Restaurants lose staff hours to carrying food and empties between kitchen and tables. They need an indoor delivery robot with three trays that makes this trip by itself, among guests, chairs and children. Guests take dishes from a table's side. Staff wipe it down, mop around it and sometimes push it by hand. It must notice obstacles and touch, stop quickly, and stay put on a ramp when its power fails. A person standing behind it must be able to reach an emergency stop that cuts the drives without software. Spilled drinks must not reach the electrics.

It recharges at a given dock, which touches its rear with two contacts on the centreline.

| Need | Target or limit |
|---|---|
| Yearly volume | 1,000 |
| Payload | 10 kg on each tray, 30 kg in all |
| Surface of each tray | at least 340 × 300 mm |
| Clear height over each tray | at least 150 mm |
| Speed | 1 m/s |
| Ramp, dry | 10 degrees, loaded: climb and hold |
| Step | 20 mm |
| Aisle | 750 mm, turning on the spot included |
| Length, width, height | at most 600 × 520 × 1,200 mm |
| Mass, empty | at most 75 kg |
| Running time on a charge | 9.5 h |
| Dock contacts | 73 mm (minus) and 125 mm (plus) above the floor; 29.4 V, 8 A |
| Knock on the front | 500 N without damage |
| Pull forward or upward at the top | 150 N without damage |
| Surroundings | indoors, mopped floors, spills |

**Design reasoning**

**What the ramp and the aisle ask**

I size for 64 kg empty and 94 kg loaded. On 10 degrees the loaded robot pulls back with 94 × 9.81 × sin 10° = 160 N. The aisle asks for a body that turns about its own middle.

Two driven wheels near the middle do that. The farthest corner is then 316 mm from the turning centre, so the robot sweeps about 632 mm. With the axle 200 mm behind the middle, the front corners would sweep almost 1 m and jam in the aisle.

**Trays that guests can reach**

A single rear mast would leave three sides open. But three 10 kg loads with their centres 200 mm from it would bend its foot with 59 N m all day. I use an arch instead, with one leg in front and one behind. Each tray hangs between the legs and is open to the left and right.

Trays sit 243 mm apart. Each lies on a 2 mm galvanised steel carrier with turned-up ends. The longest spans 414 mm and is 326 mm wide; 100 N in its middle gives 48 MPa, even if its ends were free to turn.

The white skins carry no tray load. Two closed frames do, each with two extruded aluminium uprights, a deck beam and a steel crown tie. A 150 N forward pull on one frame, taken as two plain cantilevers, gives 56 N m an upright. At the foot's screw holes that is about 40 MPa, a quarter of the yield of 6063-T6.

**A slit for the lidar**

A lidar on top would miss chair legs, and one in the nose would see only forward. I put it between base and arch, in a 25 mm slit that is interrupted only by four 16 mm posts and one cable duct. Two depth cameras in the front look outward and upward for table edges and people.

**Keeping the driven tyres on the floor**

Casters in front and behind steady the tall body. On a rigid chassis, front casters on a 20 mm step would lift the driven tyres 20 × 167/346 = 10 mm clear, and the robot would be stranded. So each driven wheel shares a rocker with a front caster, while the rear casters are fixed to the chassis.

The rocker's pivot is 68 mm ahead of the axle. With the centre of gravity near the middle, the pivots take 163/235 = 69% of the body's weight and the tyres 111/179 = 62% of that, or 43%. At a ramp's foot the rocker turns about 7 degrees against the body, so I allow 8 each way.

Free rockers would let the body nod. A coil spring over an oil damper acts on each, 55 mm from the pivot. Stiffer springs would take grip from the tyres.

Each arm is milled from 6061 aluminium, with axle slot and pivot bore cut in one set-up so that they are parallel. It turns in polymer bushes on a 16 mm pin. The pivot carries about 270 N a side and, because tyre and caster stand 62 and 31 mm outboard of the arm's middle, about 13.5 N m as well. With the bushes' middles 22 mm apart, that puts some 750 N on the worse one, or about 4 MPa over its 12 × 16 mm.

**Torque, brakes and battery**

Holding on the ramp takes 160 × 0.0825/2 = 6.6 N m a wheel; on the climb, rolling resistance adds about 0.7. I buy 165 mm hub motors rated at 8 N m, 21 at peak. They need no gearbox, and 1 m/s is 116 rpm. Their spring brakes give 10 N m, 1.5 times what holding takes. With 8 N m, a stop from 1 m/s downhill would take 1.4 m (194 − 160 = 34 N on 94 kg). Where the tyres grip, 10 N m stop the loaded robot from 1 m/s in about 0.19 m on the level (242 N) and 0.57 m downhill (242 − 160 = 82 N). The computer's inertial sensor notices a ramp, and the driver then holds 0.4 m/s on the way down, which cuts the stop to 0.09 m.

The dock's 29.4 V suits seven lithium cells in series. A 25.2 V, 35 Ah pack holds 882 Wh, which allows 93 W over 9.5 hours. It stands low between the wheels.

**A bumper that moves when hit at a corner**

A touch must open a switch wherever it lands. The shell is 380 mm wide and slides on two rods. In plain bushes a push at its end would jam at a friction of 0.2 (4 × 0.2 × 190 / (2 × 77) = 1), so I use ball bushings.

The switches open at 3 mm, rubber buffers act from 5 mm and steel stops end the stroke at 12 mm. The buffers are meant to take 7.5 J, the loaded robot at 0.4 m/s. Behind the shell is an 8 mm S355 beam. 500 N at its tip gives 35 N m and 109 MPa at the arm's root, without help from the outer stops.

**Sheet steel inside, mouldings outside**

The chassis is 4 mm galvanised sheet, laser cut, bent and tapped. This suits 1,000 sets a year and lets hole patterns change without new tools. Seats that must line up are machined after bending.

The covers are injection moulded in ABS. Formed sheet would need every boss, rib and tab bonded on. Moulding asks for even walls of 2.5 to 3 mm, draft, and 5 mm holes round the screws of long covers, which leave play for shrinkage.

**Spills and wiring**

The base lid has 3 mm collars round its openings and gutters under its cross seams. The trunk crosses the slit in a duct that stands 8 mm above the upper deck. Each motor lead bends over its rocker's pivot, where it moves least. Base and arch part at one plug pair.

One contact of the stop button breaks the drive and brake relay coils. The other disables the driver.

**Building and servicing it**

The floor gets its walls, bumper guide and sensors, then the bridges with rockers, then casters and motors from below. Electronics, top plate and covers follow. The arch is built aside and bolted on with four M8 screws; liners and trays come last.

A motor comes out downward after two clamp screws, once its lead is unplugged inside the base. The battery slides out below, and the bumper shell leaves by two screws.

**Check against the brief**

- Volume: met; 1,000 a year is about four sets a working day, which a laser, a press brake and one mould for each cover make with ease.
- Payload: to be tested as a whole; carriers reach 48 MPa.
- Tray surface: met, at least 385 × 345 mm.
- Height over trays: met, about 235 mm in the middle, and at least 160 mm at the ends, where the legs lean in.
- Speed: met, 116 rpm; at 1 N m per ampere the motors then generate about 12 V, half of their 24 V.
- Ramp: climbing takes 7.3 of 8 N m, with rolling resistance guessed and the scanner's weight still to come, so a loaded climb is to be tested; the brakes hold with 10 N m against 6.6. Grip is to be tested; I estimate a needed friction of up to 0.56 to hold downhill. The brakes pull with 2 × 10/0.0825 = 242 N in a stop there and ask for about 0.56 × 242/160 = 0.85, so the tyres may skid and the test must include stops. If they slide, the rockers' pivots must move back to put more weight on them. A wet ramp is beyond it, so its map keeps ramps closed until staff report them dry on the screen.
- Step: to be tested. It needs a run-up, by estimate 0.5 m/s loaded and 0.6 empty.
- Aisle: met, 632 mm swept. A nose 56 mm longer, as the pull at the top asks, would sweep 2 × √(190² + 308²) = 724 mm; turning with 13 mm to spare on each side is to be tested.
- Size: met, 544 × 464 × 1,083 mm.
- Mass: met, 64 kg.
- Running time: to be tested against 93 W.
- Dock: met; 84 mm bars at both heights.
- Front knock: to be tested; the beam holds, the shell's ends are unproven.
- Pull at the top: missed forward when the robot stands free, since it tips at about 90 N empty; upward to be tested. The uprights themselves hold.
- Obstacles and touch: missed near people above 0.4 m/s, where the bumper is too weak and the nose has yet to be laid out for a safety-rated scanner; up to 0.4 m/s to be tested, since the buffers are unproven. Over their 7 mm, 7.5 J mean 1.1 kN on average, twice the brief's knock, so a longer stroke or a lower speed has to be worked out first. Touch is missed beside, behind and above the shell, which covers 380 of 464 mm and ends 119 mm above the floor; those faces need contact strips.
- Emergency stop: met, on the crown's rear corner, 1.03 m above the floor, and wired to the relays.
- Pushing by hand: to be tested in the screen's push mode. With the power off, the brakes open only while a button 0.27 m above the floor is held; it must move up to where one pushes.
- Mopping and spills: to be tested.

Some weak spots remain. A steady push of about 90 N at the crown tips the empty robot (628 N × 0.15 m / 1.04 m), and the rear casters lift earlier. Against 150 N the front casters must move 150 × 1.04/628 − 0.15 = 0.1 m forward, and further still because the body first nods onto its stops and brings its weight forward. The length limit leaves 56 mm, so the arch must come down too; how far, and whether 150 mm then stays clear over each tray, has to be worked out. Sideways, each upright's foot is held by two screws only 20 mm apart, so the arch's stiffness in that direction is to be tested. Above 0.4 m/s the bumper cannot absorb a collision, so the robot depends on its sensors. A safety-rated scanner in the nose must slow it near people, to a speed that bumper tests prove harmless. Such a scanner is about 100 mm wide and the camera hollows leave 52 mm between them, so the nose must be laid out anew. The drop sensors sit so near the front edge that they help only at creeping speed. The two depth cameras see the floor from 204 mm / tan 17.5° = 0.65 m on. A stop from 1 m/s takes 0.19 m where the tyres grip, and 0.2 m more if they react in 0.2 s, so they must halt the robot before a stair; whether they make out its edge at so flat an angle is to be tested.

Not yet in the model that follows, and all needed before its release:

- footing and arch height
- sensing of people, with a new layout of the nose
- contact strips beyond the bumper, and its stroke
- a higher brake release button

design.py (build123d, millimetres) builds the pieces and their assembly, and ends with product, the parts list, where each made piece names the folder of its shop programs. Its other words: bodies: what moves as one, the first standing still; joins: how the copies of a body hold; joints: a tree, each at 0 in the pose drawn; stops: copies that meet at the end of a range; loops: pins that close a linkage; followers: pushed along until they touch; rolls: how it runs on the floor; springs: their two ends; order: each copy with the way it comes from, and how far; show: about six seconds of the product at work; along: threaded on before the wire is fixed; carries: the load of its use; yearly: how many are made in a year; spec: the ratings, loads, sizes and flows of such a product; drives: what moves each axis; tools: tool points with their payload; harnesses: wires and cables with their ends, holds and runs, cut to length. Part 1 of 4:

FILE: design.py
"""Meal delivery robot with three trays.

Sizes and places are in the robot's own frame: front toward -y, its left toward +x. HEADING stands it in the product's frame.
"""

from functools import cache
from math import atan2, cos, degrees, hypot, radians, sin, sqrt, tan

from build123d import *


YEARLY = 1000
SIDES = (1, -1)
UP = (Align.CENTER, Align.CENTER, Align.MIN)
DOWN = (Align.CENTER, Align.CENTER, Align.MAX)
FAR = 1500
CLEARANCE = {3: 3.4, 4: 4.5, 5: 5.5, 6: 6.6, 8: 9}  # ISO 273, medium
COUNTERSINK = {d: (CLEARANCE[d], round(2.24 * d, 2)) for d in (4, 5)}  # ISO 10642

# Mouldings and sheet
WALL, THIN_WALL, DRAFT, PIN_DRAFT, SEAM = 3, 2.5, 1, 0.6, 0.6
PLATE, SHEET = 4, 2
WELL_D = 9.5

# Heights
FLOOR_Z, BASE_TOP, DECK_Z, PLINTH_TOP = 33, 226, 251, 300
SHELF_Z, BRIDGE_Z, ROOF_Z = 108, 138, 207  # rear bridge, front bridge and top plate
FLOOR_TOP, SHELF_TOP, BRIDGE_TOP, ROOF_TOP, DECK_TOP = (z + PLATE for z in (FLOOR_Z, SHELF_Z, BRIDGE_Z, ROOF_Z, DECK_Z))

# Arch. Its spine is the line where white skin and black liner meet; a run is a distance along it from a foot.
LEAN, FOOT_SPAN, CROWN_Z, CROWN_BOW, CORNER_R = 3, 220.5, 1040, 2000, 74
SKIN_DEPTH, SKIN_FLANK, SKIN_BOW, SKIN_EDGE_R = 24, 20, 1250, 8
LINER_DEPTH, LINER_FLANK, LINER_EDGE_R = 11, 40, 6
FRONT_ROWS = [(-10, 192), (30, 191), (69, 183), (99, 172), (149, 161), (209, 154), (289, 149), (556, 137), (715, 130),
              (825, 121)]  # run, half width
REAR_ROWS = [(-10, 192), (40, 189), (69, 176), (102, 150), (134, 131), (170, 121), (210, 116), (300, 112), (550, 103), (700, 96),
             (760, 95), (830, 100)]
FRONT_SEAM, FRONT_GAP, REAR_SEAM = 555, 2.4, 695
LINER_SEAM, LAP, LAP_WALL, FORK_X, FORK_TOP = 700, 7, 1.5, (-110, -90, -20, 20, 90, 110), 860
GRILLE_Z, GRILLE_PITCH, GRILLE_COUNT, GRILLE_D = 921, 5, (33, 5), 2.6
SWELL, SWELL_R, SWELL_RUNS, SWELL_HALF = 6, 20, (614, 647, 684, 695), (92, 108)  # pad of the grille; half widths of its top and foot
STOP_RUN, STOP_HOLE, STOP_SEAT, STOP_TRAVEL = 768, 22.3, 22.3, 4
BUTTON_X, BUTTON_RUN, BUTTON_HOLE, BUTTON_TRAVEL = 20, 22, 16.2, 2
HUMP_WIDTH, HUMP = 46, [(122, 1050), (124, 1003), (150, 976), (200, 974), (200, 1050)]

# Screen
SCREEN_AT, SCREEN_TILT = (0, -194, 1021), 27
POD_SIZE, POD_R, POD_RIM, POD_LEDGE = (220, 140), 14, 3.5, 2
GLASS_SIZE = (196, 118)
LCD_SIZE, SCREEN_DEPTH = (182, 110), 16
POD_SEAT, POD_SEAT_Y, POD_SEAT_WIDTH, POD_WINDOW = 20, -13, 208, (60, 70)  # flat of the head under the pod

# Trays: height of the carrier's underside, width, length
TRAYS = {"bottom": (PLINTH_TOP, 396, 404), "middle": (543, 426, 380), "top": (786, 426, 356)}
TRAY_RIM, TRAY_R, TRAY_OVERHANG, MAT = 14, 45, 35, 1.5
TRAY_END, TRAY_END_SLOPE, TRAY_SCREW_UP, TRAY_SCREW_X = 35, 56, 22, (-62, -38, 38, 62)
EDGE_SCREW_X = 115
TRAY_SLEEVE = (10, 6.4, 8)  # carries a tray screw's clamp through the liner; its bore leaves the liner 1.2 of play each way

# Base shells. Rows: height, half width, x + y of the corner facets
SKIRT_ROWS = [(28, 206, 418), (45, 214, 430), (62, 220, 435), (85, 227, 436), (108, 231, 436), (140, 232, 436),
              (185, 231, 436), (232, 229, 436)]
PLINTH_ROWS = [(246, 229, 408), (274, 228, 407), (284, 223, 404), (304, 204, 392)]
SIDE_BOW, SIDE_CORNER_R, SEAM_X = 2200, 16, 191
PANEL_HALF, PANEL_Z, PANEL_R, PANEL_LAP = 203, 108, 14, 14
FASCIA_Y, END_Y, FASCIA_Z, BROW_Z = -266, 245, 121, 211
LID_Y, GUTTER_Z, GUTTER_WIDTH, COLLAR = (-190, 230), 218, 10, 3
APRON_Y, APRON_X, APRON_Z = -231, 112, 99  # fascia's tabs behind the bumper
CAMERA_AT, CAMERA_TOE, CAMERA_TILT, PANE_SIZE = (72, -246, 204), 20, 20, (84, 22)
# The cameras stand square behind their slanted windows. With a field of 100 x 75 degrees they keep a table edge 750 high in view down to
# 0.35 m and the head's height down to 0.56 m, and see the floor from 0.65 m; the drop sensors are the last resort, at creeping speed.
CAMERA_SIZE = (78, 20, 17)
CAMERA_SETBACK, STAND_Y = WALL + 0.5 + CAMERA_SIZE[2], (14, 36)
SCOOP = [(26, 250), (26, 187), (136, 183), (174, 250)]
LIGHT, LIGHT_WIDTH = [(83, 174), (153, 174), (170, 208), (178, 217)], 7
LIGHT_FLANGE_TOP = 215
SONAR_Z, SONAR_D = 150, 22
BUMPER_Y, BUMPER_TIP_Y, BUMPER_HALF, BUMPER_TOP, BUMPER_TRAVEL = -279, -256, 190, 119, 12
BUMPER_DEPTH, BUMPER_BACK = (8, 15), -247  # of the rim, below and above; its rear edge at the tips
BUMPER_RIBS, RIB_RELIEF_R = (40, 45, 104, 110), 79  # heights; radius about the front casters' swivels
DIMPLE_ROWS, DIMPLE_PITCH, DIMPLE_D, DIMPLE_DEPTH = ((106, 13), (94, 14), (82, 13)), 24, 5, 0.6  # rows: height, count
CONTACT_Z, CONTACT_SIZE, CONTACT_PAD = (73, 125), (84, 12), 8
LUG_Y, LUG_X, LUG_Z = 235, 178, (96, 190)

# Running gear
AXLE_Y, TRACK, TYRE_D, TYRE_WIDTH = -4, 330, 165, 56
CASTER_X, CASTER_Y, CASTER_D, CASTER_WIDTH, CASTER_TRAIL = 134, (-183, 163), 75, 32, 22
CASTER_PLATE, CASTER_HOLES, CASTER_WELL = (92, 66, 3), (74, 46), 126
AXLE_D, AXLE_FLATS, LEAD_X, STACK = 16, 14, 80, 40
AXLE_Z = TYRE_D / 2

# Rockers. Each carries a drive wheel and a front caster; the body stands on the two pivots and the rear casters.
# The tyres bear over two fifths of the weight, empty or loaded. Through the high pivot, driving unloads the front casters for a step,
# and braking loads them. The foot and the crest of a 10 degree ramp take the swing.
ROCKER_X, ARM_WIDTH, PIVOT_Y, PIVOT_Z, PIVOT_D, SWING = 103, 32, -72, 160, 16, 8
ARM_Y, ARM_Z, ARM_HUB, ARM_R = (-146, 66), AXLE_Z - AXLE_FLATS / 2 + 0.5, 17, 9
AXLE_SLOT, AXLE_SLOT_R, CLAMP_SIZE, CLAMP_Y = AXLE_D + 0.1, 4.2, (28, 48, 10), 15
BUSH_D, BUSH_LENGTH, BUSH_FLANGE, PIVOT_WASHER = 18, 12, 1, (24, 8.4, 2)
CLEVIS, CLEVIS_Z, CLEVIS_BACK, CLEVIS_GAP = (56, 48, 40), 146, 10, ARM_WIDTH + 2 * BUSH_FLANGE + 0.4
PIN_D, PIN_LENGTH = PIVOT_D - 0.04, CLEVIS[0] - 0.1  # f8; its end washers nip the cheeks, so that it doesn't turn
SEAT_PLATE, CLEVIS_THREAD = 6, 14
STOP_PAD, TAB_Y, TAB_Z = (20, 5), (40, 84), 120

# Shock absorbers. Each stands between the rear bridge and a horn on the rocker, 55 from the pivot, so that the body bears on the
# front casters too. The two springs press with 4.6 N m, which leaves the tyres their grip down a 10 degree ramp; the dampers
# resist a nod and its return with 2.6 N m per degree a second, and blow off at 22 N m, before a rising caster lifts the tyres.
SHOCK_FOOT, SHOCK_HEAD = (91, 138), (3, 183)  # y, z of the eyes
SHOCK_LENGTH = hypot(SHOCK_FOOT[0] - SHOCK_HEAD[0], SHOCK_HEAD[1] - SHOCK_FOOT[1])
SHOCK_STROKE, SHOCK_ROD, SHOCK_COLLAR, RETAINER, ROD_END = 20, 6, 20, (28, 4), (11, 11)
EYE_D, EYE_BORE, EYE_WIDTH, EYE_PLAY = 16, 6.1, (24, 12), 0.3
SHOCK_SPRING = {"wire": 2.5, "outer": 27, "active_coils": 7, "free_length": 64, "fitted_length": 53}
HORN, HORN_THROAT, HORN_SLOT, HORN_LEAD_IN = (11, 10, 13), (-46, 151), 11, 0.8  # metal behind, above and below the eye; slot ahead of it
MOUNT_WIDTH, MOUNT_LENGTH = EYE_WIDTH[0] + EYE_PLAY + 2 * SHEET, 42

# Chassis
CHASSIS_HALF, WEB_X, WEB_HALF, FLANGE, WALL_SCREW_X = 190, 70, 215, 28, 50
WING_X, WING_Y, BAY_Y = 90, 104, 108
WING_LIP, WING_LIP_X, WING_LIP_R = 24, 20, 12  # the rear wings run on as low lips, across the walls
ROOT_R = 10  # round relief where a loaded wing or flange ends inside its plate
BATTERY, BATTERY_PAD, CRADLE_X, STRAP_WIDTH, LANE_Y = (116, 192, 144), 3, 32, 30, 68
# The pack goes up through the floor and slides back by HATCH_SLIDE; its cradle's ears then lie on the floor plate, screws in or out.
HATCH, HATCH_Y, HATCH_SLIDE, EAR_X, EAR_Y, STRAP_PAD = (124, 264), 8, 8, 68, (86, 93), 6
BATTERY_Z = FLOOR_TOP + SHEET + BATTERY_PAD
STRAP_Z = BATTERY_Z + BATTERY[2] + 0.65 * STRAP_PAD
RAIL_X, RAIL_FOOT_Y = 201, 105
GUIDE_Y, PUSH_X, PUSH_Z, PUSH_D, BEAM_Y, BEAM_PLATE = (-225, -130), 40, 77, 10, -250, 8
GUIDE_HALF, GUIDE_TOP, GUIDE_WINDOW, BEAM_HALF, BEAM_TIP, BEAM_Z = 61, 105, 38, 92, 162, (54, 114)
HOLDER_X, HOLDER_Y, HOLDER_TOP, PIN_HOLE, BEAM_THREAD = 82, -272, 100, 7.4, 6
SWITCH_X, SWITCH_LENGTH, SWITCH_NOSE, SWITCH_TRAVEL = 15, 26, 8, 16
BALL_BUSH, BALL_FLANGE, BALL_HOLES = (19, 29), (25, 40, 6), 29  # LMH10UU
# The four flange seats are milled after bending.
SPOT_FACE, SPOT_FACE_WIDTH, SPOT_FACE_Z, SPOT_FACE_CUTTER = 0.5, BALL_FLANGE[0] + 1, PUSH_Z - BALL_FLANGE[1] / 2 - 1, 20
# The switches open at 3. From 5 on, rubber buffers meet the steel chassis and take 7.5 J, a loaded robot at 0.4 m/s. At 12 four steel
# stops end the stroke, with 4 left in the switches and 1.8 behind the shell.
BUFFERS = {"inner": (WEB_X - PLATE / 2, 91, 25, 20), "outer": (134, 105, 20, 15)}  # x, z, diameter, length
END_STOPS = {"inner": (WEB_X - PLATE / 2, 68, GUIDE_Y[0] - BEAM_Y - BUMPER_TRAVEL),
             "outer": (154, 105, APRON_Y + WALL - BEAM_Y - BUMPER_TRAVEL)}  # x, z, length
STUD = 6  # M6; it ends 2 inside the beam
GROOVE_D, GROOVE_WIDTH = 8, 1.05  # DIN 6799 size 8
BUSH_SEATS = (GUIDE_Y[0] + SPOT_FACE - BEAM_Y, GUIDE_Y[1] - SPOT_FACE - BEAM_Y)  # along a rod
PUSH_GROOVE = BUSH_SEATS[1] + BALL_FLANGE[2]
PUSH_LENGTH = PUSH_GROOVE + 4.5
BUMPER_SPRING = {"wire": 1, "outer": 14, "active_coils": 3.5, "free_length": 27, "fitted_length": BUSH_SEATS[0] - BALL_FLANGE[2]}
CONTACT_BOSS, SLEEVE_D, SLEEVE_LENGTH, SPRING_WASHER = 13, 8, 18, (9, 4.3, 1)
STANDOFF, GROMMET_D, CLINCH_D = 14, 22, 8.7
DRIVER_SIZE, COMPUTER_SIZE, CASE_EAR, SENSOR_HEIGHT = (150, 80, 28), (140, 90, 34), 11, 12
POWER_BOARD, CONTROL_BOARD, HEAD_BOARD, BOARD, BOARD_EDGE = (156, 96), (120, 76), (60, 84), 1.6, 5

# Slit and underside
POST_X, POST_Y, POST_D = 134, (-166, 152), 16
DUCT_AT, DUCT_SIZE = (-POST_X, 182), (20, 40)
DUCT_Z = (ROOF_Z - 1, DECK_TOP + 8)
LIDAR_D = 70
DROP_X, DROP_Y, MAGNET_Y = 45, -233, -201
MAGNET_WINDOW, SENSOR_PLATE = (72, 40), (75, 56, 6)  # keep the steel away from the magnetic sensor

# Arch frame; depths are measured outward from the spine
UPRIGHT_X, UPRIGHT_SIZE, UPRIGHT_IN, UPRIGHT_RUN = 50, (40, 20), -3, (4, 700)
UPRIGHT_WALL, DECK_BEAM, TRUNK_HOLE, PLINTH_GAP = 6, (20, 40), (-10, 273), 3
FIN_WIDTH, FIN_DEPTH, FIN_HOLE, FIN_RUNS = 14, (5, 8), 27.5, (100, 330, 520, 660)
SKIN_HOLE = 5  # 0.75 of play each way, for the long mouldings' shrinkage and warmth
PANEL_BOSS, PANEL_RIB = 8, (12.8, 1.5)  # boss and six ribs bear on 50 mm2 of the fin: 14 MPa at 700 N
FOOT_RUNS, TIE_RUNS = (14, 34), (662, 688)
TIE_Z, TIE_R, TIE_WIDTH = 1037, 58, 36
LEG_NOTCH = (160, 45)


# ---------------------------------------------------------------- frames

def leg_run():
    """Length of a leg's straight, up to the corner that joins it to the bowed crown."""
    a = radians(LEAN)
    y, z = FOOT_SPAN - CORNER_R * cos(a), DECK_Z - CORNER_R * sin(a) - CROWN_Z + CROWN_BOW
    along = z * cos(a) - y * sin(a)
    return sqrt(along ** 2 - y * y - z * z + (CROWN_BOW - CORNER_R) ** 2) - along


HEADING = Rot(0, 0, -90)
FRONT = Pos(0, -FOOT_SPAN, DECK_Z) * Rot(90 - LEAN, 0, 0)  # y up the leg, z outward
HALF_TURN = Rot(0, 0, 180)
BOTH_WAYS = [Location(), HALF_TURN]
REAR = HALF_TURN * FRONT
LEGS = [FRONT, REAR]
LEG_RUN = leg_run()
CORNER = (FRONT * Pos(0, LEG_RUN, -CORNER_R)).position
CROWN_ANGLE = atan2(-CORNER.Y, CORNER.Z - CROWN_Z + CROWN_BOW)
CORNER_RUN = CORNER_R * (radians(90 - LEAN) - CROWN_ANGLE)
ARCH_RUN = 2 * (LEG_RUN + CORNER_RUN + CROWN_BOW * CROWN_ANGLE)
ARCH_ROWS = FRONT_ROWS + [(ARCH_RUN - run, half) for run, half in reversed(REAR_ROWS)]


def station(run):
    """Frame on the spine at a run from the front foot: y along it, z outward."""
    place, left = FRONT * Pos(0, min(run, LEG_RUN), 0), max(run - LEG_RUN, 0)
    for radius, length in ((CORNER_R, CORNER_RUN), (CROWN_BOW, 2 * CROWN_BOW * CROWN_ANGLE), (CORNER_R, CORNER_RUN)):
        step = min(left, length)
        place, left = place * Pos(0, 0, -radius) * Rot(-degrees(step / radius), 0, 0) * Pos(0, 0, radius), left - step
    return place * Pos(0, left, 0)


def span(z, depth):
    """Half the distance between the legs at a height, at a depth outward from the spine."""
    return FOOT_SPAN - (z - DECK_Z) * tan(radians(LEAN)) + depth / cos(radians(LEAN))


def grid(dx, dy, z=0.0):
    return [Pos(i * dx / 2, j * dy / 2, z) for i in SIDES for j in SIDES]


def corners(size, z=0.0):
    return grid(size[0] - 2 * BOARD_EDGE, size[1] - 2 * BOARD_EDGE, z)


def within(frames, places):
    return [frame * place for frame in frames for place in places]


def raised(places, z):
    return within(places, [Pos(0, 0, z)])


def pivot_ends(length):
    """Both ends of a length along a rocker's pivot, z outward."""
    return raised([PIVOT, PIVOT * FLIP], length / 2)


FLIP, TO_FRONT, TO_REAR, TO_LEFT = Rot(180, 0, 0), Rot(90, 0, 0), Rot(-90, 0, 0), Rot(0, 90, 0)
SCREEN = Pos(SCREEN_AT) * Rot(90 - SCREEN_TILT, 0, 0)
GLASS = SCREEN * Pos(0, 0, -POD_LEDGE)
POD_FLAT = SCREEN * Pos(0, POD_SEAT_Y, -POD_SEAT)
STOP = station(ARCH_RUN - STOP_RUN) * Pos(0, 0, STOP_SEAT)
SPEAKER = station(sum(SWELL_RUNS[1:3]) / 2) * Pos(0, 0, SKIN_DEPTH + SWELL - WALL - 0.05)
AERIALS = [station(ARCH_RUN / 2 + run) * Pos(0, 0, SKIN_DEPTH - WALL - 0.05) for run in (-78, 62)]
BUTTONS = [Pos(0, BUTTON_RUN, SKIN_DEPTH - SKIN_BOW) * Rot(0, -s * degrees(BUTTON_X / SKIN_BOW), 0) * Pos(0, 0, SKIN_BOW) for s in SIDES]
CAMERA_STANDS = [Pos(s * CAMERA_AT[0], CAMERA_AT[1], BRIDGE_TOP) * Rot(0, 0, s * CAMERA_TOE) for s in SIDES]
CAMERA_FACE = Pos(0, 0, CAMERA_AT[2] - BRIDGE_TOP) * Rot(90 - CAMERA_TILT, 0, 0)
CAMERA_BACK = CAMERA_FACE * Pos(0, 0, -CAMERA_SETBACK)
ROCKERS = [Pos(s * ROCKER_X, 0, 0) for s in SIDES]
PIVOT = Pos(0, PIVOT_Y, PIVOT_Z) * TO_LEFT
SHOCK = Pos(0, *SHOCK_FOOT) * Rot(degrees(atan2(SHOCK_FOOT[0] - SHOCK_HEAD[0], SHOCK_HEAD[1] - SHOCK_FOOT[1])), 0, 0)  # z toward the horn
SHOCKS = within(ROCKERS, [SHOCK])
CASTER_SEATS = [rocker * Pos(0, 0, SHELF_Z + SEAT_PLATE / 2) * Rot(0, turn, 0) for rocker, turn in zip(ROCKERS, (0, 180))]
CLAMP = Pos(0, AXLE_Y, AXLE_Z - AXLE_FLATS / 2 - CLAMP_SIZE[2])
SEAT_REACH = (BRIDGE_Z - STOP_PAD[1] - PIVOT_Z + (PIVOT_Z - SHELF_Z - SEAT_PLATE) / cos(radians(SWING))) / tan(radians(SWING))
STOP_PADS = [*(Pos(s * CASTER_X, PIVOT_Y - SEAT_REACH + STOP_PAD[0] / 2, BRIDGE_Z) for s in SIDES),
             *(Pos(s * (ROCKER_X - 5), sum(TAB_Y) / 2, TAB_Z) for s in SIDES)]
CASTERS = [Pos(s * CASTER_X, y, SHELF_Z) for y in CASTER_Y for s in SIDES]
CASTER_AXLE = Pos(0, CASTER_TRAIL, CASTER_D / 2 - SHELF_Z)
POSTS = [Pos(s * POST_X, y, 0) for y in POST_Y for s in SIDES]
FRAMES = [Pos(s * UPRIGHT_X, 0, 0) for s in SIDES]
TRUNK_MOUTHS = [Pos(s * DECK_BEAM[0] / 2, *TRUNK_HOLE) * Rot(0, 90 * s, 0) for s in SIDES]
PUSH_RODS = [Pos(s * PUSH_X, BEAM_Y, PUSH_Z) * TO_REAR for s in SIDES]
BEAM_FACE = Pos(0, BEAM_Y - BEAM_PLATE, PUSH_Z + 3) * TO_REAR
BUMPER_POSTS = within([BEAM_FACE], grid(2 * HOLDER_X / 3, 28))
PUSH_BUSHES = within(PUSH_RODS, [Pos(0, 0, BUSH_SEATS[0]) * FLIP, Pos(0, 0, BUSH_SEATS[1])])
BUFFER_SEATS, END_STOP_SEATS = ({name: [Pos(s * x, BEAM_Y, z) * TO_REAR for s in SIDES] for name, (x, z, *_) in kind.items()}
                                for kind in (BUFFERS, END_STOPS))
SWITCHES = [Pos(s * SWITCH_X, GUIDE_Y[0], PUSH_Z) * TO_FRONT for s in SIDES]
DROP_SENSORS = [Pos(s * DROP_X, DROP_Y, FLOOR_TOP) for s in SIDES]
MAGNET_SENSOR = Pos(0, MAGNET_Y, FLOOR_TOP + SENSOR_PLATE[2])
SONAR = Pos(0, FASCIA_Y, SONAR_Z) * TO_FRONT
LIDAR = Pos(0, AXLE_Y, ROOF_TOP)
CONTACTS = [Pos(0, END_Y + CONTACT_PAD, z) * TO_REAR for z in CONTACT_Z]
DRIVER, CONTROL = Pos(105, -160, BRIDGE_TOP), Pos(-95, -160, BRIDGE_Z + STANDOFF)
COMPUTER, POWER = Pos(115, 166, SHELF_Z + STANDOFF), Pos(-105, 169, SHELF_Z + STANDOFF)
HEAD = Pos(0, -10, 1052) * FLIP
MOTORS = [Pos(0, AXLE_Y, AXLE_Z) * turn * Pos(ROCKER_X, 0, 0) for turn in BOTH_WAYS]
PACK = Pos(0, 0, BATTERY_Z)
# The top plate's bushing lies over the open wheel bay, clear of every board and socket.
GROMMETS = [Pos(0, -180, BRIDGE_TOP), Pos(74, 66, ROOF_TOP), Pos(-8, 152, SHELF_TOP)]

# Sockets of the bought units, in each unit's frame: the plug comes out along z, its pins run along x
MOUTHS = {"XT60": (15.7, 8.4, 8), "MR30": (11.9, 5.7, 6), "Micro-Fit 2x4": (13.1, 7.1, 6), "JST VH 2": (8.1, 8.7, 7),
          "JST XH 2": (7.5, 5.9, 5), "JST XH 4": (12.5, 5.9, 5),
          "JST PH 3": (8, 4.7, 4.5), "JST PH 4": (10, 4.7, 4.5), "JST GH 3": (5.2, 4.4, 3), "JST GH 4": (6.4, 4.4, 3),
          "USB-A": (12.5, 5.1, 12), "USB-C": (8.4, 2.6, 6.5), "RJ45": (11.9, 8.5, 13)}
DRIVER_TOP, COMPUTER_TOP = Pos(0, 0, DRIVER_SIZE[2]), Pos(-40, 0, COMPUTER_SIZE[2])
COMPUTER_SIDE = Plane((CASE_EAR - COMPUTER_SIZE[0] / 2, 0, 20), x_dir=(0, 1, 0), z_dir=(-1, 0, 0)).location
SCREEN_BACK = Pos(0, 0, -SCREEN_DEPTH) * FLIP
PACK_BACK = Pos(0, BATTERY[1] / 2, 42) * TO_REAR
SOCKETS = {
    "Battery": {"power": ("XT60", PACK_BACK * Pos(-12, 0)), "thermistor": ("JST XH 2", PACK_BACK * Pos(12, 0))},
    "Servo driver": {"supply": ("XT60", DRIVER_TOP * Pos(-52, 22)), "can": ("JST XH 4", DRIVER_TOP * Pos(-55, -28)),
                     "left phases": ("MR30", DRIVER_TOP * Pos(10, -30)), "left signals": ("Micro-Fit 2x4", DRIVER_TOP * Pos(10, -14)),
                     "right phases": ("MR30", DRIVER_TOP * Pos(-22, -18)), "right signals": ("Micro-Fit 2x4", DRIVER_TOP * Pos(-22, 2))},
    "Computer": {"supply": ("JST VH 2", COMPUTER_TOP * Pos(0, 24)), "serial": ("JST PH 3", COMPUTER_TOP),
                 "lidar": ("JST XH 4", COMPUTER_TOP * Pos(0, -31)),
                 "left": ("USB-A", COMPUTER_SIDE * Pos(-31, 0)), "right": ("USB-A", COMPUTER_SIDE * Pos(-6, 0)),
                 "network": ("RJ45", COMPUTER_SIDE * Pos(26, 0))},
    "Screen": {"supply": ("JST PH 4", SCREEN_BACK), "network": ("JST GH 4", Pos(10, -12, 3 - SCREEN_DEPTH) * TO_FRONT)},
    "Depth camera": {"data": ("USB-C", FLIP)},
    "Magnetic sensor": {"data": ("JST GH 3", Pos(0, 0, SENSOR_HEIGHT))},
}

# Screw seats: z points out of the head. Each list drills its pieces and places its screws.
WALL_FOOT = [Pos(s * WALL_SCREW_X, y, FLOOR_TOP + PLATE) for s in SIDES for y in (150, 205)]
WALL_FRONT = [Pos(s * WALL_SCREW_X, y, BRIDGE_TOP) for s in SIDES for y in (-128, -142, -178)]
WALL_REAR = [Pos(s * WALL_SCREW_X, y, SHELF_TOP) for s in SIDES for y in (140, 165, 183)]
ROOF_SCREWS = [*grid(220, 176, ROOF_TOP), *grid(340, 176, ROOF_TOP)]
CLAMP_SCREWS = [Pos(0, s * CLAMP_Y, 0) * FLIP for s in SIDES]
SEAT_SCREWS = within([Pos(0, ARM_Y[0] + 24, 0)], grid(16, 28, SHELF_Z + SEAT_PLATE))
ARM_THREADS = [(raised(SEAT_SCREWS, -SEAT_PLATE), 12), (raised(within([CLAMP], CLAMP_SCREWS), CLAMP.position.Z - ARM_Z), 17)]
CLEVIS_SCREWS = within([Pos(0, -WING_Y - PLATE, CLEVIS_Z + CLEVIS[2] / 2) * TO_FRONT], grid(44, 24))
MOUNT_SCREWS = [Pos(0, WING_Y - SHEET, SHOCK_FOOT[1] + s * (MOUNT_LENGTH / 2 - 6)) * TO_FRONT for s in SIDES]
SHOCK_BOLTS, SHOCK_NUTS = ([rocker * Pos(0, *eye) * Rot(0, 90 * s * outward, 0) * Pos(0, 0, width / 2) for rocker, s in zip(ROCKERS, SIDES)
                            for eye, width in ((SHOCK_FOOT, MOUNT_WIDTH), (SHOCK_HEAD, ARM_WIDTH))] for outward in SIDES)
HATCH_SCREWS = within([Pos(0, HATCH_Y, FLOOR_Z) * FLIP], grid(2 * WALL_SCREW_X, HATCH[1] - 18))
CASTER_SCREWS = within(grid(*CASTER_HOLES, -CASTER_PLATE[2]), [FLIP])
RAIL_SCREWS = [Pos(181, s * RAIL_FOOT_Y, FLOOR_TOP + PLATE) for s in SIDES]
SKIRT_SCREWS = [Pos(RAIL_X + WALL, s * 80, 56) * TO_LEFT for s in SIDES]
GUIDE_SCREWS = within([Pos(0, -178, 0)], grid(104, 36, FLOOR_TOP + 2 * PLATE))
BALL_SCREWS = [Pos(0, s * BALL_HOLES / 2, BALL_FLANGE[2]) for s in SIDES]
SENSOR_PLATE_SCREWS = [MAGNET_SENSOR * Pos(s * 24, 27, 0) for s in SIDES]
CRADLE_SCREWS = grid(2 * CRADLE_X, BATTERY[1] + 22, FLOOR_TOP + SHEET)
STRAP_SCREWS = [Pos(0, s * 123, z + SHEET) for s, z in zip(SIDES, (SHELF_TOP, BRIDGE_TOP))]
STAND_SCREWS = [Pos(s * 19, STAND_Y[1] - 6, SHEET) for s in SIDES]
CAMERA_SCREWS = [Pos(s * 22.5, 0, -SHEET) * FLIP for s in SIDES]
FASCIA_SCREWS = [Pos(s * x, APRON_Y, APRON_Z + 8) * TO_FRONT for s in SIDES for x in (BEAM_TIP + 7, BEAM_TIP + 21)]
COVER_SCREWS = [Pos(s * LUG_X, LUG_Y + WALL, z) * TO_REAR for z in LUG_Z for s in SIDES]
LID_SCREWS = grid(352, 240, ROOF_TOP + 2 * WALL)
PLINTH_SCREWS = grid(280, 200, DECK_TOP + PLATE)
HOLDER_SCREWS = within([BEAM_FACE], grid(2 * HOLDER_X, 22))
BEAM_SCREWS = [Pos(s * 63, BEAM_Y - BEAM_PLATE / 2, BEAM_Z[0] - SHEET) * FLIP for s in SIDES]
# Two screws hold each charging bar to the cover. The terminal's screw clamps only metal: bar, sleeve, ring and spring washer.
CONTACT_SCREWS, TERMINAL = [Pos(s * 25, 0, -CONTACT_BOSS) * FLIP for s in SIDES], Pos(0, 0, -SLEEVE_LENGTH) * FLIP
DROP_SCREWS = [Pos(s * 18, 0, 2) for s in SIDES]
MAGNET_SCREWS = [Pos(s * 31, 0, 4) for s in SIDES]
LIDAR_SCREWS = within(grid(62, 62, -PLATE), [FLIP])
DECK_BEAM_SCREWS = [Pos(0, y, DECK_Z) * FLIP for y in (-180, -60, 60, 180)]
FOOT_SCREWS = [Pos(s * UPRIGHT_X, run, UPRIGHT_IN + UPRIGHT_WALL) for s in SIDES for run in FOOT_RUNS]
TIE_SCREWS = [Pos(s * UPRIGHT_X, run, UPRIGHT_IN - PLATE) * FLIP for s in SIDES for run in TIE_RUNS]
PANEL_SCREWS = [Pos(s * (UPRIGHT_X + FIN_HOLE), run, FIN_DEPTH[0]) * FLIP for run in FIN_RUNS for s in SIDES]
TRAY_SCREWS = {level: [Pos(x, (z + TRAY_SCREW_UP - DECK_Z) / cos(radians(LEAN)), -LINER_DEPTH - SHEET) * FLIP for x in TRAY_SCREW_X]
               for level, (z, _, _) in TRAYS.items()}
ALL_TRAY_SCREWS = sum(TRAY_SCREWS.values(), [])
EDGE_SCREWS = {level: [Pos(s * EDGE_SCREW_X - TRAY_SCREW_X[0], 0, 0) * seats[0] for s in SIDES] for level, seats in TRAY_SCREWS.items()}
HEAD_SCREWS = within(grid(2 * UPRIGHT_X, 160, TIE_Z), [FLIP])
CROWN_SCREWS = within(grid(2 * UPRIGHT_X, 90, TIE_Z - THIN_WALL), [FLIP])
POD_SCREWS = within([Pos(0, POD_SEAT_Y, -POD_SEAT - WALL)], within(grid(196, 50), [FLIP]))


# ---------------------------------------------------------------- features shared by the pieces

def holes(seats, d, depth, start=0.0):
    """Holes along the screws at these seats, from start to depth below each seat."""
    with Locations(*within(seats, [Pos(0, 0, -start)])):
        Cylinder(d / 2, depth - start, align=DOWN, mode=Mode.SUBTRACT)


def countersunk(seats, d, top, depth):
    """Holes with a 90 degree countersink that is top across."""
    holes(seats, d, depth)
    with Locations(*seats):
        Cone(d / 2, top / 2, (top - d) / 2, align=DOWN, mode=Mode.SUBTRACT)


def block(x, y, z, mode=Mode.ADD):
    """A box between the limits on each axis."""
    with Locations((sum(x) / 2, sum(y) / 2, sum(z) / 2)):
        Box(abs(x[1] - x[0]), abs(y[1] - y[0]), abs(z[1] - z[0]), mode=mode)


def prism(plane, sketch, start, end, mode=Mode.ADD):
    extrude(plane.offset(start) * sketch, amount=end - start, dir=plane.z_dir, mode=mode)


def outline(points, radius=0.0, grow=0.0):
    """A polygon with rounded corners, grown outward."""
    with BuildSketch() as sketch:
        with BuildLine():
            Polyline(*points, close=True)
        make_face()
        if radius:
            fillet(sketch.vertices(), radius)
        if grow:
            offset(amount=grow, kind=Kind.INTERSECTION)
    return sketch.sketch


def mirrored(points):
    """A whole outline from its half at +x."""
    return [*points, *[(-x, y) for x, y in reversed(points)]]


def rounded(size, radius, grow=0.0):
    with BuildSketch() as sketch:
        RectangleRounded(size[0] + 2 * grow, size[1] + 2 * grow, radius + grow)
    return sketch.sketch


def bent(points, t, radius=None):
    """Section of a sheet whose middle runs through the points; the inner radius is one thickness."""
    with BuildSketch() as sketch:
        with BuildLine():
            FilletPolyline(*points, radius=(radius or t) + t / 2)
        trace(line_width=t)
    return sketch.sketch


def bosses(seats, grip, d, length, inside):
    """Drafted screw bosses that start a grip below the seats and end in the wall."""
    with BuildPart() as part:
        with Locations(*within(seats, [Pos(0, 0, -grip)])):
            Cone(d / 2 + length * tan(radians(PIN_DRAFT)), d / 2, length, align=DOWN)
        add(inside, mode=Mode.INTERSECT)
    return part.part


def cored(seats, d, depth):
    """Drafted holes that are d across at half their depth."""
    taper = depth / 2 * tan(radians(PIN_DRAFT))
    with Locations(*seats):
        Cone(d / 2 - taper, d / 2 + taper, depth, align=DOWN, mode=Mode.SUBTRACT)


def wells(seats, depth, inset):
    """Sinks a cup for each screw head into a form."""
    with Locations(*within(seats, [Pos(0, 0, -inset)])):
        Cone(WELL_D / 2 + 0.8 * inset, WELL_D / 2 + 0.8 * inset + depth * tan(radians(3)), depth, align=UP, mode=Mode.SUBTRACT)


def fair(rows, at, column=1):
    """Value and slope on a curve that passes through the rows and never overshoots them."""
    rates = [(b[column] - a[column]) / (b[0] - a[0]) for a, b in zip(rows, rows[1:])]
    slopes = [rates[0], *(2 * p * q / (p + q) if p * q > 0 else 0 for p, q in zip(rates, rates[1:])), rates[-1]]
    k = max([0] + [i for i, row in enumerate(rows[:-1]) if row[0] <= at])
    step, x = rows[k + 1][0] - rows[k][0], at - rows[k][0]
    square, cube = (3 * rates[k] - 2 * slopes[k] - slopes[k + 1]) / step, (slopes[k] + slopes[k + 1] - 2 * rates[k]) / step ** 2
    return rows[k][column] + x * (slopes[k] + x * (square + x * cube)), slopes[k] + x * (2 * square + 3 * x * cube)


def spaced(start, end, step):
    count = round(abs(end - start) / step)
    return [start + (end - start) * k / count for k in range(count + 1)]


def bow_radius(half, rise):
    return (half ** 2 + rise ** 2) / (2 * rise)


# ---------------------------------------------------------------- arch skins
# A form is a moulding's outer body, moved inward by an inset: the moulding is form(0) less form(wall).

def band_section(half, slope, inset, liner):
    """Section of the white skin (bowed, toward +z) or the black liner (flat, toward -z), running past the spine."""
    depth, flank, edge = (LINER_DEPTH, LINER_FLANK, LINER_EDGE_R) if liner else (SKIN_DEPTH, SKIN_FLANK, SKIN_EDGE_R)
    a, r, past, way = radians(flank), edge - inset, 3 + inset, -1 if liner else 1
    foot = half - inset * sqrt(1 + tan(a) ** 2 + slope ** 2)
    z, b = depth - edge, 0.0
    for _ in range(8):
        x = foot - z * tan(a) - r / cos(a)
        if not liner:
            rise = sqrt((SKIN_BOW - edge) ** 2 - x * x)
            z, b = depth - SKIN_BOW + rise, atan2(x, rise)
    turns = (a, (a + radians(90) - b) / 2, radians(90) - b)
    p = [Vector(u, 0, way * v) for u, v in mirrored([(foot + past * tan(a), -past), *[(x + r * cos(t), z + r * sin(t)) for t in turns]])]
    face = Edge.make_line(p[3], p[4]) if liner else Edge.make_three_point_arc(p[3], (0, 0, depth - inset), p[4])
    return Wire([Edge.make_line(p[0], p[1]), Edge.make_three_point_arc(*p[1:4]), face, Edge.make_three_point_arc(*p[4:7]),
                 Edge.make_line(p[6], p[7]), Edge.make_line(p[7], p[0])])


@cache
def leg_form(rear, liner, inset):
    """A leg's skin or liner, in the leg's frame."""
    return Solid.make_loft([Pos(0, run, 0) * band_section(*fair(ARCH_ROWS, ARCH_RUN - run if rear else run), inset, liner)
                            for run in spaced(-8, 712, 24)])


@cache
def crown_form(liner, inset, half=None):
    """The skin or liner over the top of the arch."""
    runs = spaced((LINER_SEAM if liner else FRONT_SEAM) - 20, ARCH_RUN - REAR_SEAM + 20, 18)
    return Solid.make_loft([station(run) * band_section(*((half, 0) if half else fair(ARCH_ROWS, run)), inset, liner) for run in runs])


def arch_opening(depth):
    """All that lies inside the spine, moved outward by a depth."""
    runs = [-100, LEG_RUN, LEG_RUN + CORNER_RUN / 2, LEG_RUN + CORNER_RUN]
    p = mirrored([tuple((station(run) * Pos(0, 0, depth)).position)[1:] for run in runs])
    with BuildPart() as part:
        with BuildSketch(Plane.YZ):
            with BuildLine():
                Polyline(p[6], p[7], p[0], p[1])
                ThreePointArc(*p[1:4])
                ThreePointArc(p[3], (0, CROWN_Z + depth), p[4])
                ThreePointArc(*p[4:7])
            make_face()
        extrude(amount=300, both=True)
    return part.part


def trim_legs(front_run, rear_run):
    """Cuts a crown piece off square to each leg."""
    for leg, run in ((FRONT, front_run), (REAR, rear_run)):
        with Locations(leg * Pos(0, run - 50, 0)):
            Box(400, 100, 100, mode=Mode.SUBTRACT)


def lap(length, half):
    """A stepped tongue that runs on behind the head cover and closes the seam"""
    axis, inner = Pos(0, 0, SKIN_DEPTH - SKIN_BOW) * TO_REAR, SKIN_BOW - WALL - 0.25
    with BuildPart() as part:
        turned([(2 * (SKIN_BOW - 2), length - 2, length), (2 * inner, length, length + LAP)], axis)
        turned([(2 * (inner - LAP_WALL), 0, FAR)], axis, Mode.SUBTRACT)
        block((-half, half), (0, FAR), (0, FAR), Mode.INTERSECT)
    return part.part


def ribbed_boss():
    """Its ribs widen the end that is clamped to an upright's fin, and leave no lump behind the skin"""
    with BuildPart() as part:
        Cone(PANEL_BOSS / 2 + 20 * tan(radians(PIN_DRAFT)), PANEL_BOSS / 2, 20, align=DOWN)
        for turn in (0, 60, 120):
            with BuildSketch():
                Rectangle(*PANEL_RIB, rotation=turn)
            extrude(amount=20, dir=(0, 0, -1), taper=-PIN_DRAFT)
    return part.part


def panel_bosses(rear, seats):
    with BuildPart() as part:
        with Locations(*raised(seats, FIN_DEPTH[0] - FIN_DEPTH[1])):
            add(ribbed_boss())
        add(leg_form(rear, False, 2), mode=Mode.INTERSECT)
    return part.part


def white_panel(rear, length):
    seats = [seat for seat in PANEL_SCREWS if seat.position.Y < length]
    with BuildPart() as part:
        add(leg_form(rear, False, 0))
        block((-FAR, FAR), (0, length), (0, FAR), Mode.INTERSECT)
        add(leg_form(rear, False, WALL), mode=Mode.SUBTRACT)
        add(panel_bosses(rear, seats))
        cored(seats, 2.8, 14)
        add(lap(length, fair(REAR_ROWS if rear else FRONT_ROWS, length)[0] - 15))
        if rear:
            holes([Pos(button.position) for button in BUTTONS], BUTTON_HOLE, 6, -2)
    return part.part


def make_front_panel():
    return white_panel(False, FRONT_SEAM - FRONT_GAP / 2)


def make_rear_panel():
    return white_panel(True, REAR_SEAM - SEAM)


def swell(inset):
    """The pad under the screen, bowed like the skin; its four flanks run on into the wall."""
    (low, start, end, high), (top, foot) = SWELL_RUNS, SWELL_HALF
    side = [(7 * low - 6 * start, -6 * SWELL), (start, SWELL), (end, SWELL), (7 * high - 6 * end, -6 * SWELL)]
    brink = sqrt((SKIN_BOW + SWELL) ** 2 - top ** 2) - SKIN_BOW
    fall = brink - sqrt(SKIN_BOW ** 2 - foot ** 2) + SKIN_BOW
    plan = mirrored([(2 * top - foot, brink + fall), (3 * foot - 2 * top, brink - 3 * fall)])
    with BuildPart() as part:
        with BuildSketch(Plane.YZ) as section:
            add(Pos(0, SKIN_DEPTH) * outline(side, 0, -inset))
            fillet(section.vertices().group_by(Axis.Y)[-1], SWELL_R - inset)
        revolve(axis=Axis((0, 0, SKIN_DEPTH - SKIN_BOW), (0, 1, 0)))
        prism(Plane.XZ, Pos(0, SKIN_DEPTH) * outline(plan, 0, -inset), -FAR, 0, Mode.INTERSECT)
        base = part.faces().sort_by(Axis.Z)[0].edges()
        fillet([edge for edge in part.edges() - base if edge.bounding_box().size.Y > 1 and abs(edge.center().X) > 1], 0.8 * SWELL_R - inset)
        block((-foot - 2, foot + 2), (low - 2, high + 2), (SKIN_DEPTH / 2, FAR), Mode.INTERSECT)
    return part.part


@cache
def head_form(inset):
    with BuildPart() as part:
        add(crown_form(False, inset))
        extrude(Plane(POD_FLAT).offset(-inset) * rounded((POD_SEAT_WIDTH, 220), 5, inset * 0.8), amount=30, taper=-4, mode=Mode.SUBTRACT)
        with Locations(STOP * Pos(0, 0, -inset)):
            Box(200, 80, 20, align=UP, mode=Mode.SUBTRACT)
        add(FRONT * swell(inset))
    return part.part


def grille_pins():
    with BuildPart() as part:
        with Locations(Pos(0, -span(GRILLE_Z, 12), GRILLE_Z) * TO_FRONT):
            with GridLocations(GRILLE_PITCH, GRILLE_PITCH, *GRILLE_COUNT):
                Cylinder(GRILLE_D / 2, 20 + SWELL, align=UP)
    return part.part


def apron_forks():
    """Slotted ribs that hook the head's apron over the front panel's tongue"""
    with BuildPart() as part:
        for x in FORK_X:
            wall = SKIN_DEPTH - SKIN_BOW + sqrt((SKIN_BOW - WALL) ** 2 - x * x)
            _, y, z = (FRONT * Pos(x, FRONT_SEAM + FRONT_GAP / 2 + 0.5, wall)).position
            extrude(Plane.XY.offset(z) * Pos(x, y + 1.4) * rounded((1.4, 5.4), 0.3), amount=FORK_TOP - z, taper=-PIN_DRAFT)
            prism(Plane.YZ, Pos(y, z) * outline([(-3, -1), (2.9, -1), (2.1, 5.5), (-3, 5.5)]), x - 2, x + 2, Mode.SUBTRACT)
        add(crown_form(False, 2), mode=Mode.INTERSECT)
    return part.part


def head_moulding():
    """The head before its grille and its drilled holes."""
    with BuildPart() as part:
        add(head_form(0))
        trim_legs(FRONT_SEAM + FRONT_GAP / 2, REAR_SEAM)
        add(arch_opening(0), mode=Mode.SUBTRACT)
        add(head_form(WALL), mode=Mode.SUBTRACT)
        with Locations(POD_FLAT):
            Box(*POD_WINDOW, 3 * WALL, mode=Mode.SUBTRACT)
        board_seats = within([HEAD], corners(HEAD_BOARD, BOARD))
        add(bosses(HEAD_SCREWS, PLATE, 7, 30, crown_form(False, 2)))
        add(bosses(board_seats, BOARD, 6, 15, crown_form(False, 2)))
        add(apron_forks())
        cored(HEAD_SCREWS, 2.7, 21.5)
        cored(board_seats, 2.3, 10.4)
    return part.part


def make_head_cover():
    with BuildPart() as part:
        add(head_moulding())
        add(grille_pins(), mode=Mode.SUBTRACT)
        holes([STOP], STOP_HOLE, 5, -1)  # IEC 60947-5-1 hole for a 22 mm button
        holes(within([SCREEN], POD_SCREWS), CLEARANCE[3], 4, -0.5)
    return part.part


def pod_form(inset):
    with BuildPart() as part:
        extrude(rounded(POD_SIZE, POD_R, -inset), amount=80, dir=(0, 0, -1), taper=-1.5)
        if inset:
            block((-FAR, FAR), (-FAR, FAR), (-POD_LEDGE - inset, 1), Mode.SUBTRACT)
        else:
            fillet(part.edges().group_by(Axis.Z)[-1], 1.5)
            prism(Plane.XY, rounded(POD_SIZE, POD_R, -POD_RIM), -POD_LEDGE, 1, Mode.SUBTRACT)
    return part.part


def make_screen_pod():
    with BuildPart() as part:
        add(pod_form(0))
        add(pod_form(WALL), mode=Mode.SUBTRACT)
        add(SCREEN.inverse() * arch_opening(5), mode=Mode.SUBTRACT)
        add(SCREEN.inverse() * crown_form(False, -0.3, 150), mode=Mode.SUBTRACT)
        prism(Plane.XY, rounded(LCD_SIZE, 1, 0.5), -6, 0, Mode.SUBTRACT)
        add(bosses(POD_SCREWS, WALL, 5.8, 20, pod_form(2)))
        cored(POD_SCREWS, 2.2, 19)
    return part.part


def make_screen_bezel():
    with BuildPart() as part:
        prism(Plane.XY, rounded(POD_SIZE, POD_R, -POD_RIM - 0.25), 0, WALL)
        prism(Plane.XY, rounded(GLASS_SIZE, 4, 0.25), 0, WALL, Mode.SUBTRACT)
        fillet(part.edges().group_by(Axis.Z)[-1], 1)
    return part.part


def rim_lip(side, places):
    """A liner's lip, which runs inside the white skin's rim and keeps the seam flush"""
    sections = []
    for place, run in places:
        half, slope = fair(ARCH_ROWS, run)
        outer, inner = (half - 0.2 - (WALL + depth) * hypot(1, slope) for depth in (1.2, 2.5))
        section = [(outer + 0.15, -4.8), (outer, 2.5), (inner, 2.5), (inner - 0.15, -4.8)]
        sections.append(place * Wire.make_polygon([(side * x, 0, z) for x, z in section]))
    return Solid.make_loft(sections)


def leg_liner(rear):
    with BuildPart() as part:
        add(leg_form(rear, True, 0))
        block((-FAR, FAR), (1, LINER_SEAM - SEAM), (-FAR, -SEAM / 2), Mode.INTERSECT)
        add(leg_form(rear, True, THIN_WALL), mode=Mode.SUBTRACT)
        with Locations(*raised(ALL_TRAY_SCREWS, -SHEET - 2)):  # bosses round the sleeves, 0.3 short of the uprights
            Cone(TRAY_SLEEVE[0] / 2 + 2, TRAY_SLEEVE[0] / 2 + 2.2, TRAY_SLEEVE[2] - 2.3, align=DOWN)
        holes(ALL_TRAY_SCREWS, TRAY_SLEEVE[0] - 0.08, 12)
        if not rear:
            seats = raised(sum(EDGE_SCREWS.values(), []), -SHEET)
            with Locations(*raised(seats, -2)):
                Cone(3.5, 3.7, 8, align=DOWN)
            cored(seats, 2.8, 10)
        for s in SIDES:
            add(rim_lip(s, [(Pos(0, run, 0), ARCH_RUN - run if rear else run) for run in spaced(16, 688, 24)]))
        prism(Plane.XY, rounded((LEG_NOTCH[0], 2 * LEG_NOTCH[1] + 3), 4), -20, 0, Mode.SUBTRACT)
        prism(Plane.XY, rounded((2 * POST_X + 28, 2 * (DUCT_Z[1] - DECK_Z + 2)), 3), -20, 0, Mode.SUBTRACT)  # clears the duct
    return part.part


def make_front_liner():
    return leg_liner(False)


def make_rear_liner():
    return leg_liner(True)


def hump(inset):
    """Room for the stop button's contacts."""
    half = HUMP_WIDTH / 2 - inset
    with BuildPart() as part:
        prism(Plane.YZ, outline(HUMP, 10, -inset), -HUMP_WIDTH, HUMP_WIDTH)
        prism(Plane.XZ, outline(mirrored([(half, 970), (half + 5, 1055)])), -FAR, FAR, Mode.INTERSECT)
        add(arch_opening(-2), mode=Mode.INTERSECT)
    return part.part


def crown_liner_form(inset):
    with BuildPart() as part:
        add(crown_form(True, inset))
        add(hump(inset))
        wells(CROWN_SCREWS, 15, inset)
    return part.part


def make_crown_liner():
    with BuildPart() as part:
        add(crown_liner_form(0))
        trim_legs(LINER_SEAM, LINER_SEAM)
        add(arch_opening(-SEAM / 2), mode=Mode.INTERSECT)
        add(crown_liner_form(THIN_WALL), mode=Mode.SUBTRACT)
        holes(CROWN_SCREWS, CLEARANCE[4], 4)
        for s in SIDES:
            add(rim_lip(s, [(station(run), run) for run in spaced(LEG_RUN + CORNER_RUN, ARCH_RUN - LEG_RUN - CORNER_RUN, 24)]))
    return part.part


# ---------------------------------------------------------------- trays

def tray_form(level, inset):
    with BuildPart() as part:
        extrude(Plane.XY.offset(TRAY_RIM) * rounded(TRAYS[level][1:], TRAY_R, -inset), amount=TRAY_RIM - inset, dir=(0, 0, -1), taper=2)
        fillet(part.edges().group_by(Axis.Z)[0], 4.5 - inset)
    return part.part

def tray(level):
    with BuildPart() as part:
        add(tray_form(level, 0))
        add(tray_form(level, WALL), mode=Mode.SUBTRACT)
    return part.part


def tray_carrier(level):
    """A plate whose raised ends are screwed to both legs."""
    z, width, _ = TRAYS[level]
    half, depth = width / 2 - TRAY_OVERHANG, -LINER_DEPTH - SHEET / 2
    section = [(span(z + h, depth), h) for h in (TRAY_END + 2, SHEET / 2)]
    with BuildPart() as part:
        prism(Plane.YZ, bent(mirrored(section), SHEET), -half, half)
        for turn in BOTH_WAYS:
            end = Plane(turn * Pos(0, -span(z, depth), 0) * Rot(90 - LEAN, 0, 0))
            above = mirrored([(half + 5, TRAY_END + 9), (half + 5, TRAY_RIM - 1), (half - TRAY_END_SLOPE, TRAY_END)])
            prism(end, outline(above, 2), -SHEET, SHEET, Mode.SUBTRACT)
        holes(within([Pos(0, 0, -z) * leg for leg in LEGS], TRAY_SCREWS[level]), CLEARANCE[4], 3, -1)
        holes(within([Pos(0, 0, -z) * FRONT], EDGE_SCREWS[level]), SKIN_HOLE, 3, -1)
    return part.part


def mat(level):
    with BuildPart() as part:
        prism(Plane.XY, rounded(TRAYS[level][1:], TRAY_R, -5.5), 0, MAT)
    return part.part


def make_bottom_tray():
    return tray("bottom")


def make_middle_tray():
    return tray("middle")


def make_top_tray():
    return tray("top")


def make_bottom_carrier():
    return tray_carrier("bottom")


def make_middle_carrier():
    return tray_carrier("middle")


def make_top_carrier():
    return tray_carrier("top")


def make_bottom_mat():
    return mat("bottom")


def make_middle_mat():
    return mat("middle")


def make_top_mat():
    return mat("top")


# ---------------------------------------------------------------- base shells

def tub_section(rows, z, inset):
    """Plan at a height: two bowed sides that round into four corner facets."""
    (half, half_slope), (corner, corner_slope) = fair(rows, z, 1), fair(rows, z, 2)
    centre, r = half - inset * (hypot(1, half_slope) - 1) - SIDE_BOW, SIDE_CORNER_R - inset
    corner -= inset * sqrt(2 + corner_slope ** 2)
    reach = corner - r * sqrt(2) - centre
    y = (reach - sqrt(2 * (SIDE_BOW - SIDE_CORNER_R) ** 2 - reach ** 2)) / 2
    x, start = centre + reach - y, atan2(y, reach - y)
    quarter = [(150, corner - 150), *[(x + r * cos(t), y + r * sin(t)) for t in (radians(45), (start + radians(45)) / 2, start)]]
    edges = []
    for s in SIDES:
        p = [Vector(s * u, s * v, z)
             for u, v in [*quarter, (centre + SIDE_BOW - inset, 0), *[(u, -v) for u, v in reversed(quarter)], (-150, 150 - corner)]]
        edges += [Edge.make_line(*p[:2]), *(Edge.make_three_point_arc(*p[k:k + 3]) for k in (1, 3, 5)), Edge.make_line(*p[7:9]),
                  Edge.make_line(*p[8:])]
    return Wire(edges)


@cache
def tub(plinth, inset):
    rows = PLINTH_ROWS if plinth else SKIRT_ROWS
    return Solid.make_loft([tub_section(rows, z, inset) for z in spaced(rows[0][0], rows[-1][0], 6 if plinth else 15)])


def panel_outline(grow):
    return Pos(0, PANEL_Z + 100) * rounded((2 * PANEL_HALF, 200), PANEL_R, grow)


def skirt_top(inset):
    """Keeps what lies under the base's top, which falls outward by the draft."""
    split(bisect_by=Plane(Pos(SEAM_X, 0, BASE_TOP - inset) * Rot(0, DRAFT, 0)), keep=Keep.BOTTOM)


def panel_recess(inset):
    with BuildPart() as part:
        prism(Plane.YZ, panel_outline(inset), SEAM_X, 250)
        add(tub(False, inset + THIN_WALL), mode=Mode.SUBTRACT)
    return part.part


def skirt_form(inset):
    with BuildPart() as part:
        add(tub(False, inset))
        block((SEAM_X - 10 - inset, FAR), (-FAR, FAR), (0, FAR), Mode.INTERSECT)
        skirt_top(inset)
        add(panel_recess(inset), mode=Mode.SUBTRACT)
        wells(SKIRT_SCREWS, 30, inset)
    return part.part


def skirt_tabs():
    """Forks that the lid's screws clamp to the top plate"""
    x, y, _ = LID_SCREWS[0].position
    with BuildPart() as part:
        for s in SIDES:
            with BuildSketch(Plane.YZ.offset(x - 8)):
                with Locations((s * y, ROOF_TOP + WALL / 2 + 0.04)):
                    Rectangle(22, WALL - 0.4)
            extrude(amount=65, taper=-0.6)
            prism(Plane.XY, Pos(x - 10, s * y) * rounded((25, 5), 2.4), ROOF_Z, BASE_TOP, Mode.SUBTRACT)
        add(tub(False, THIN_WALL + 2), mode=Mode.INTERSECT)
    return part.part


def make_side_skirt():
    with BuildPart() as part:
        add(skirt_form(0))
        block((SEAM_X + SEAM, FAR), (-FAR, FAR), (FLOOR_Z, FAR), Mode.INTERSECT)
        add(skirt_form(WALL), mode=Mode.SUBTRACT)
        window = mirrored([(PANEL_HALF - PANEL_LAP, PANEL_Z + PANEL_LAP), (PANEL_HALF - PANEL_LAP, ROOF_Z - 4)])
        prism(Plane.YZ, outline(window, 8), SEAM_X, 250, Mode.SUBTRACT)  # behind the side panel
        add(skirt_tabs())
        holes(SKIRT_SCREWS, CLEARANCE[4], 4)
    return part.part


def make_side_panel():
    with BuildPart() as part:
        prism(Plane.YZ, panel_outline(-1), SEAM_X, 250)
        skirt_top(0)
        add(tub(False, 0), mode=Mode.INTERSECT)
        add(tub(False, THIN_WALL - 0.1), mode=Mode.SUBTRACT)
    return part.part


FASCIA_BOW = bow_radius(SEAM_X, -FASCIA_Y - END_Y)
BUMPER_BOW = bow_radius(BUMPER_HALF, BUMPER_TIP_Y - BUMPER_Y)


def fascia_drum(inset, mode):
    with Locations((0, FASCIA_Y + FASCIA_BOW, 0)):
        Cylinder(FASCIA_BOW - inset, PLINTH_TOP, align=UP, mode=mode)


def scoops(inset):
    """The hollows in which the cameras look outward and upward."""
    with BuildPart() as part:
        extrude(Plane.XZ.offset(-FASCIA_Y + 2) * outline(SCOOP, 15, inset), amount=75, dir=(0, 1, 0), taper=3)
        split(bisect_by=Plane(CAMERA_STANDS[0] * CAMERA_FACE).offset(-inset))
        mirror(about=Plane.YZ)
    return part.part


def fascia_form(inset):
    fall, back = tan(radians(DRAFT)), LID_Y[0] + 10
    side = [(APRON_Y, APRON_Z - 20), (APRON_Y, FASCIA_Z), (-280, FASCIA_Z + 49 * fall), (-280, BROW_Z - 10),
            (-END_Y, BASE_TOP - (END_Y + LID_Y[0]) * fall), (back + 2 * inset, BASE_TOP + (10 + 2 * inset) * fall),
            (back + 2 * inset, APRON_Z - 20)]
    with BuildPart() as part:
        prism(Plane.YZ, outline(side, 0, -inset), -SEAM_X - 5 - inset, SEAM_X + 5 + inset)
        fascia_drum(inset, Mode.INTERSECT)
        add(scoops(inset), mode=Mode.SUBTRACT)
    return part.part


def light_outline(side, width):
    with BuildSketch() as sketch:
        with BuildLine():
            FilletPolyline(*[(side * x, z) for x, z in LIGHT], radius=26)
            offset(amount=width / 2)
        make_face()
    return sketch.sketch


def window_rim():
    """A bead that frames and locates a camera window."""
    with BuildPart() as part:
        extrude(Plane.XY.offset(-0.3) * rounded(PANE_SIZE, PANE_SIZE[1] / 2 - 0.2, 3.4), amount=1.8, taper=32)
        extrude(Plane.XY.offset(-0.3) * rounded(PANE_SIZE, PANE_SIZE[1] / 2 - 0.2), amount=1.8, taper=-32, mode=Mode.SUBTRACT)
    return part.part


def make_fascia():
    with BuildPart() as part:
        add(fascia_form(0))
        block((-SEAM_X, SEAM_X), (-FAR, LID_Y[0] - SEAM), (APRON_Z, FAR), Mode.INTERSECT)
        add(fascia_form(WALL), mode=Mode.SUBTRACT)
        with Locations(*within(CAMERA_STANDS, [CAMERA_FACE])):
            add(window_rim())
        relief = outline(mirrored([(APRON_X - 1.5, -254), (APRON_X, -220)]))
        prism(Plane.XY, relief, 0, FASCIA_Z + 10, Mode.SUBTRACT)  # lets air in under the front bridge
        notch = outline(mirrored([(BEAM_TIP, 0), (BEAM_TIP, FASCIA_Z - 2)]), 3)
        prism(Plane.XZ, notch, -APRON_Y - WALL, -APRON_Y, Mode.SUBTRACT)  # buffers and stops reach the steel
        for s in SIDES:
            prism(Plane.XZ, light_outline(s, LIGHT_WIDTH + 0.4), 240, 280, Mode.SUBTRACT)
            prism(Plane.XZ, Pos(s * CAMERA_AT[0], CAMERA_AT[2]) * rounded((72, 14), 6.9), 215, 280, Mode.SUBTRACT)
        holes([SONAR], SONAR_D + 0.2, 5, -1)
        holes(FASCIA_SCREWS, SKIN_HOLE, 4)
    return part.part


def light_layer(side, width, outer, inner):
    """A slice of the light's outline between two depths under the fascia's face."""
    with BuildPart() as part:
        extrude(Plane.XZ.offset(240) * light_outline(side, width), amount=25, dir=(0, -1, 0), taper=DRAFT)
        fascia_drum(outer, Mode.INTERSECT)
        fascia_drum(inner, Mode.SUBTRACT)
        if outer >= WALL:
            block((-FAR, FAR), (-FAR, 0), (LIGHT_FLANGE_TOP, FAR), Mode.SUBTRACT)
    return part.part


def light_guide(side):
    with BuildPart() as part:
        add(light_layer(side, LIGHT_WIDTH, -0.3, WALL + 0.05))
        add(light_layer(side, LIGHT_WIDTH + 4, WALL + 0.05, WALL + 1.2))  # bonding flange
    return part.part


def make_left_light_guide():
    return light_guide(1)


def make_right_light_guide():
    return light_guide(-1)


def make_camera_window():
    with BuildPart() as part:
        with BuildSketch():
            SlotOverall(*PANE_SIZE)
        extrude(amount=1.5)
    return part.part


def bumper_form(inset):
    with BuildPart() as part:
        with BuildSketch(Plane.XZ.offset(238)) as face:
            with Locations((0, (FLOOR_Z + BUMPER_TOP) / 2)):
                Rectangle(2 * (BUMPER_HALF - inset), BUMPER_TOP - FLOOR_Z - 2 * inset)
            fillet(face.vertices().group_by(Axis.Y)[0], 22 - inset)
            fillet(face.vertices().group_by(Axis.Y)[-1], 12 - inset)
        extrude(amount=45, taper=DRAFT)
        with Locations((0, BUMPER_Y + BUMPER_BOW, 0)):
            Cylinder(BUMPER_BOW - inset, PLINTH_TOP, align=UP, mode=Mode.INTERSECT)
        fillet(part.faces().sort_by(Axis.Y)[0].edges(), 4.5 - inset)
    return part.part
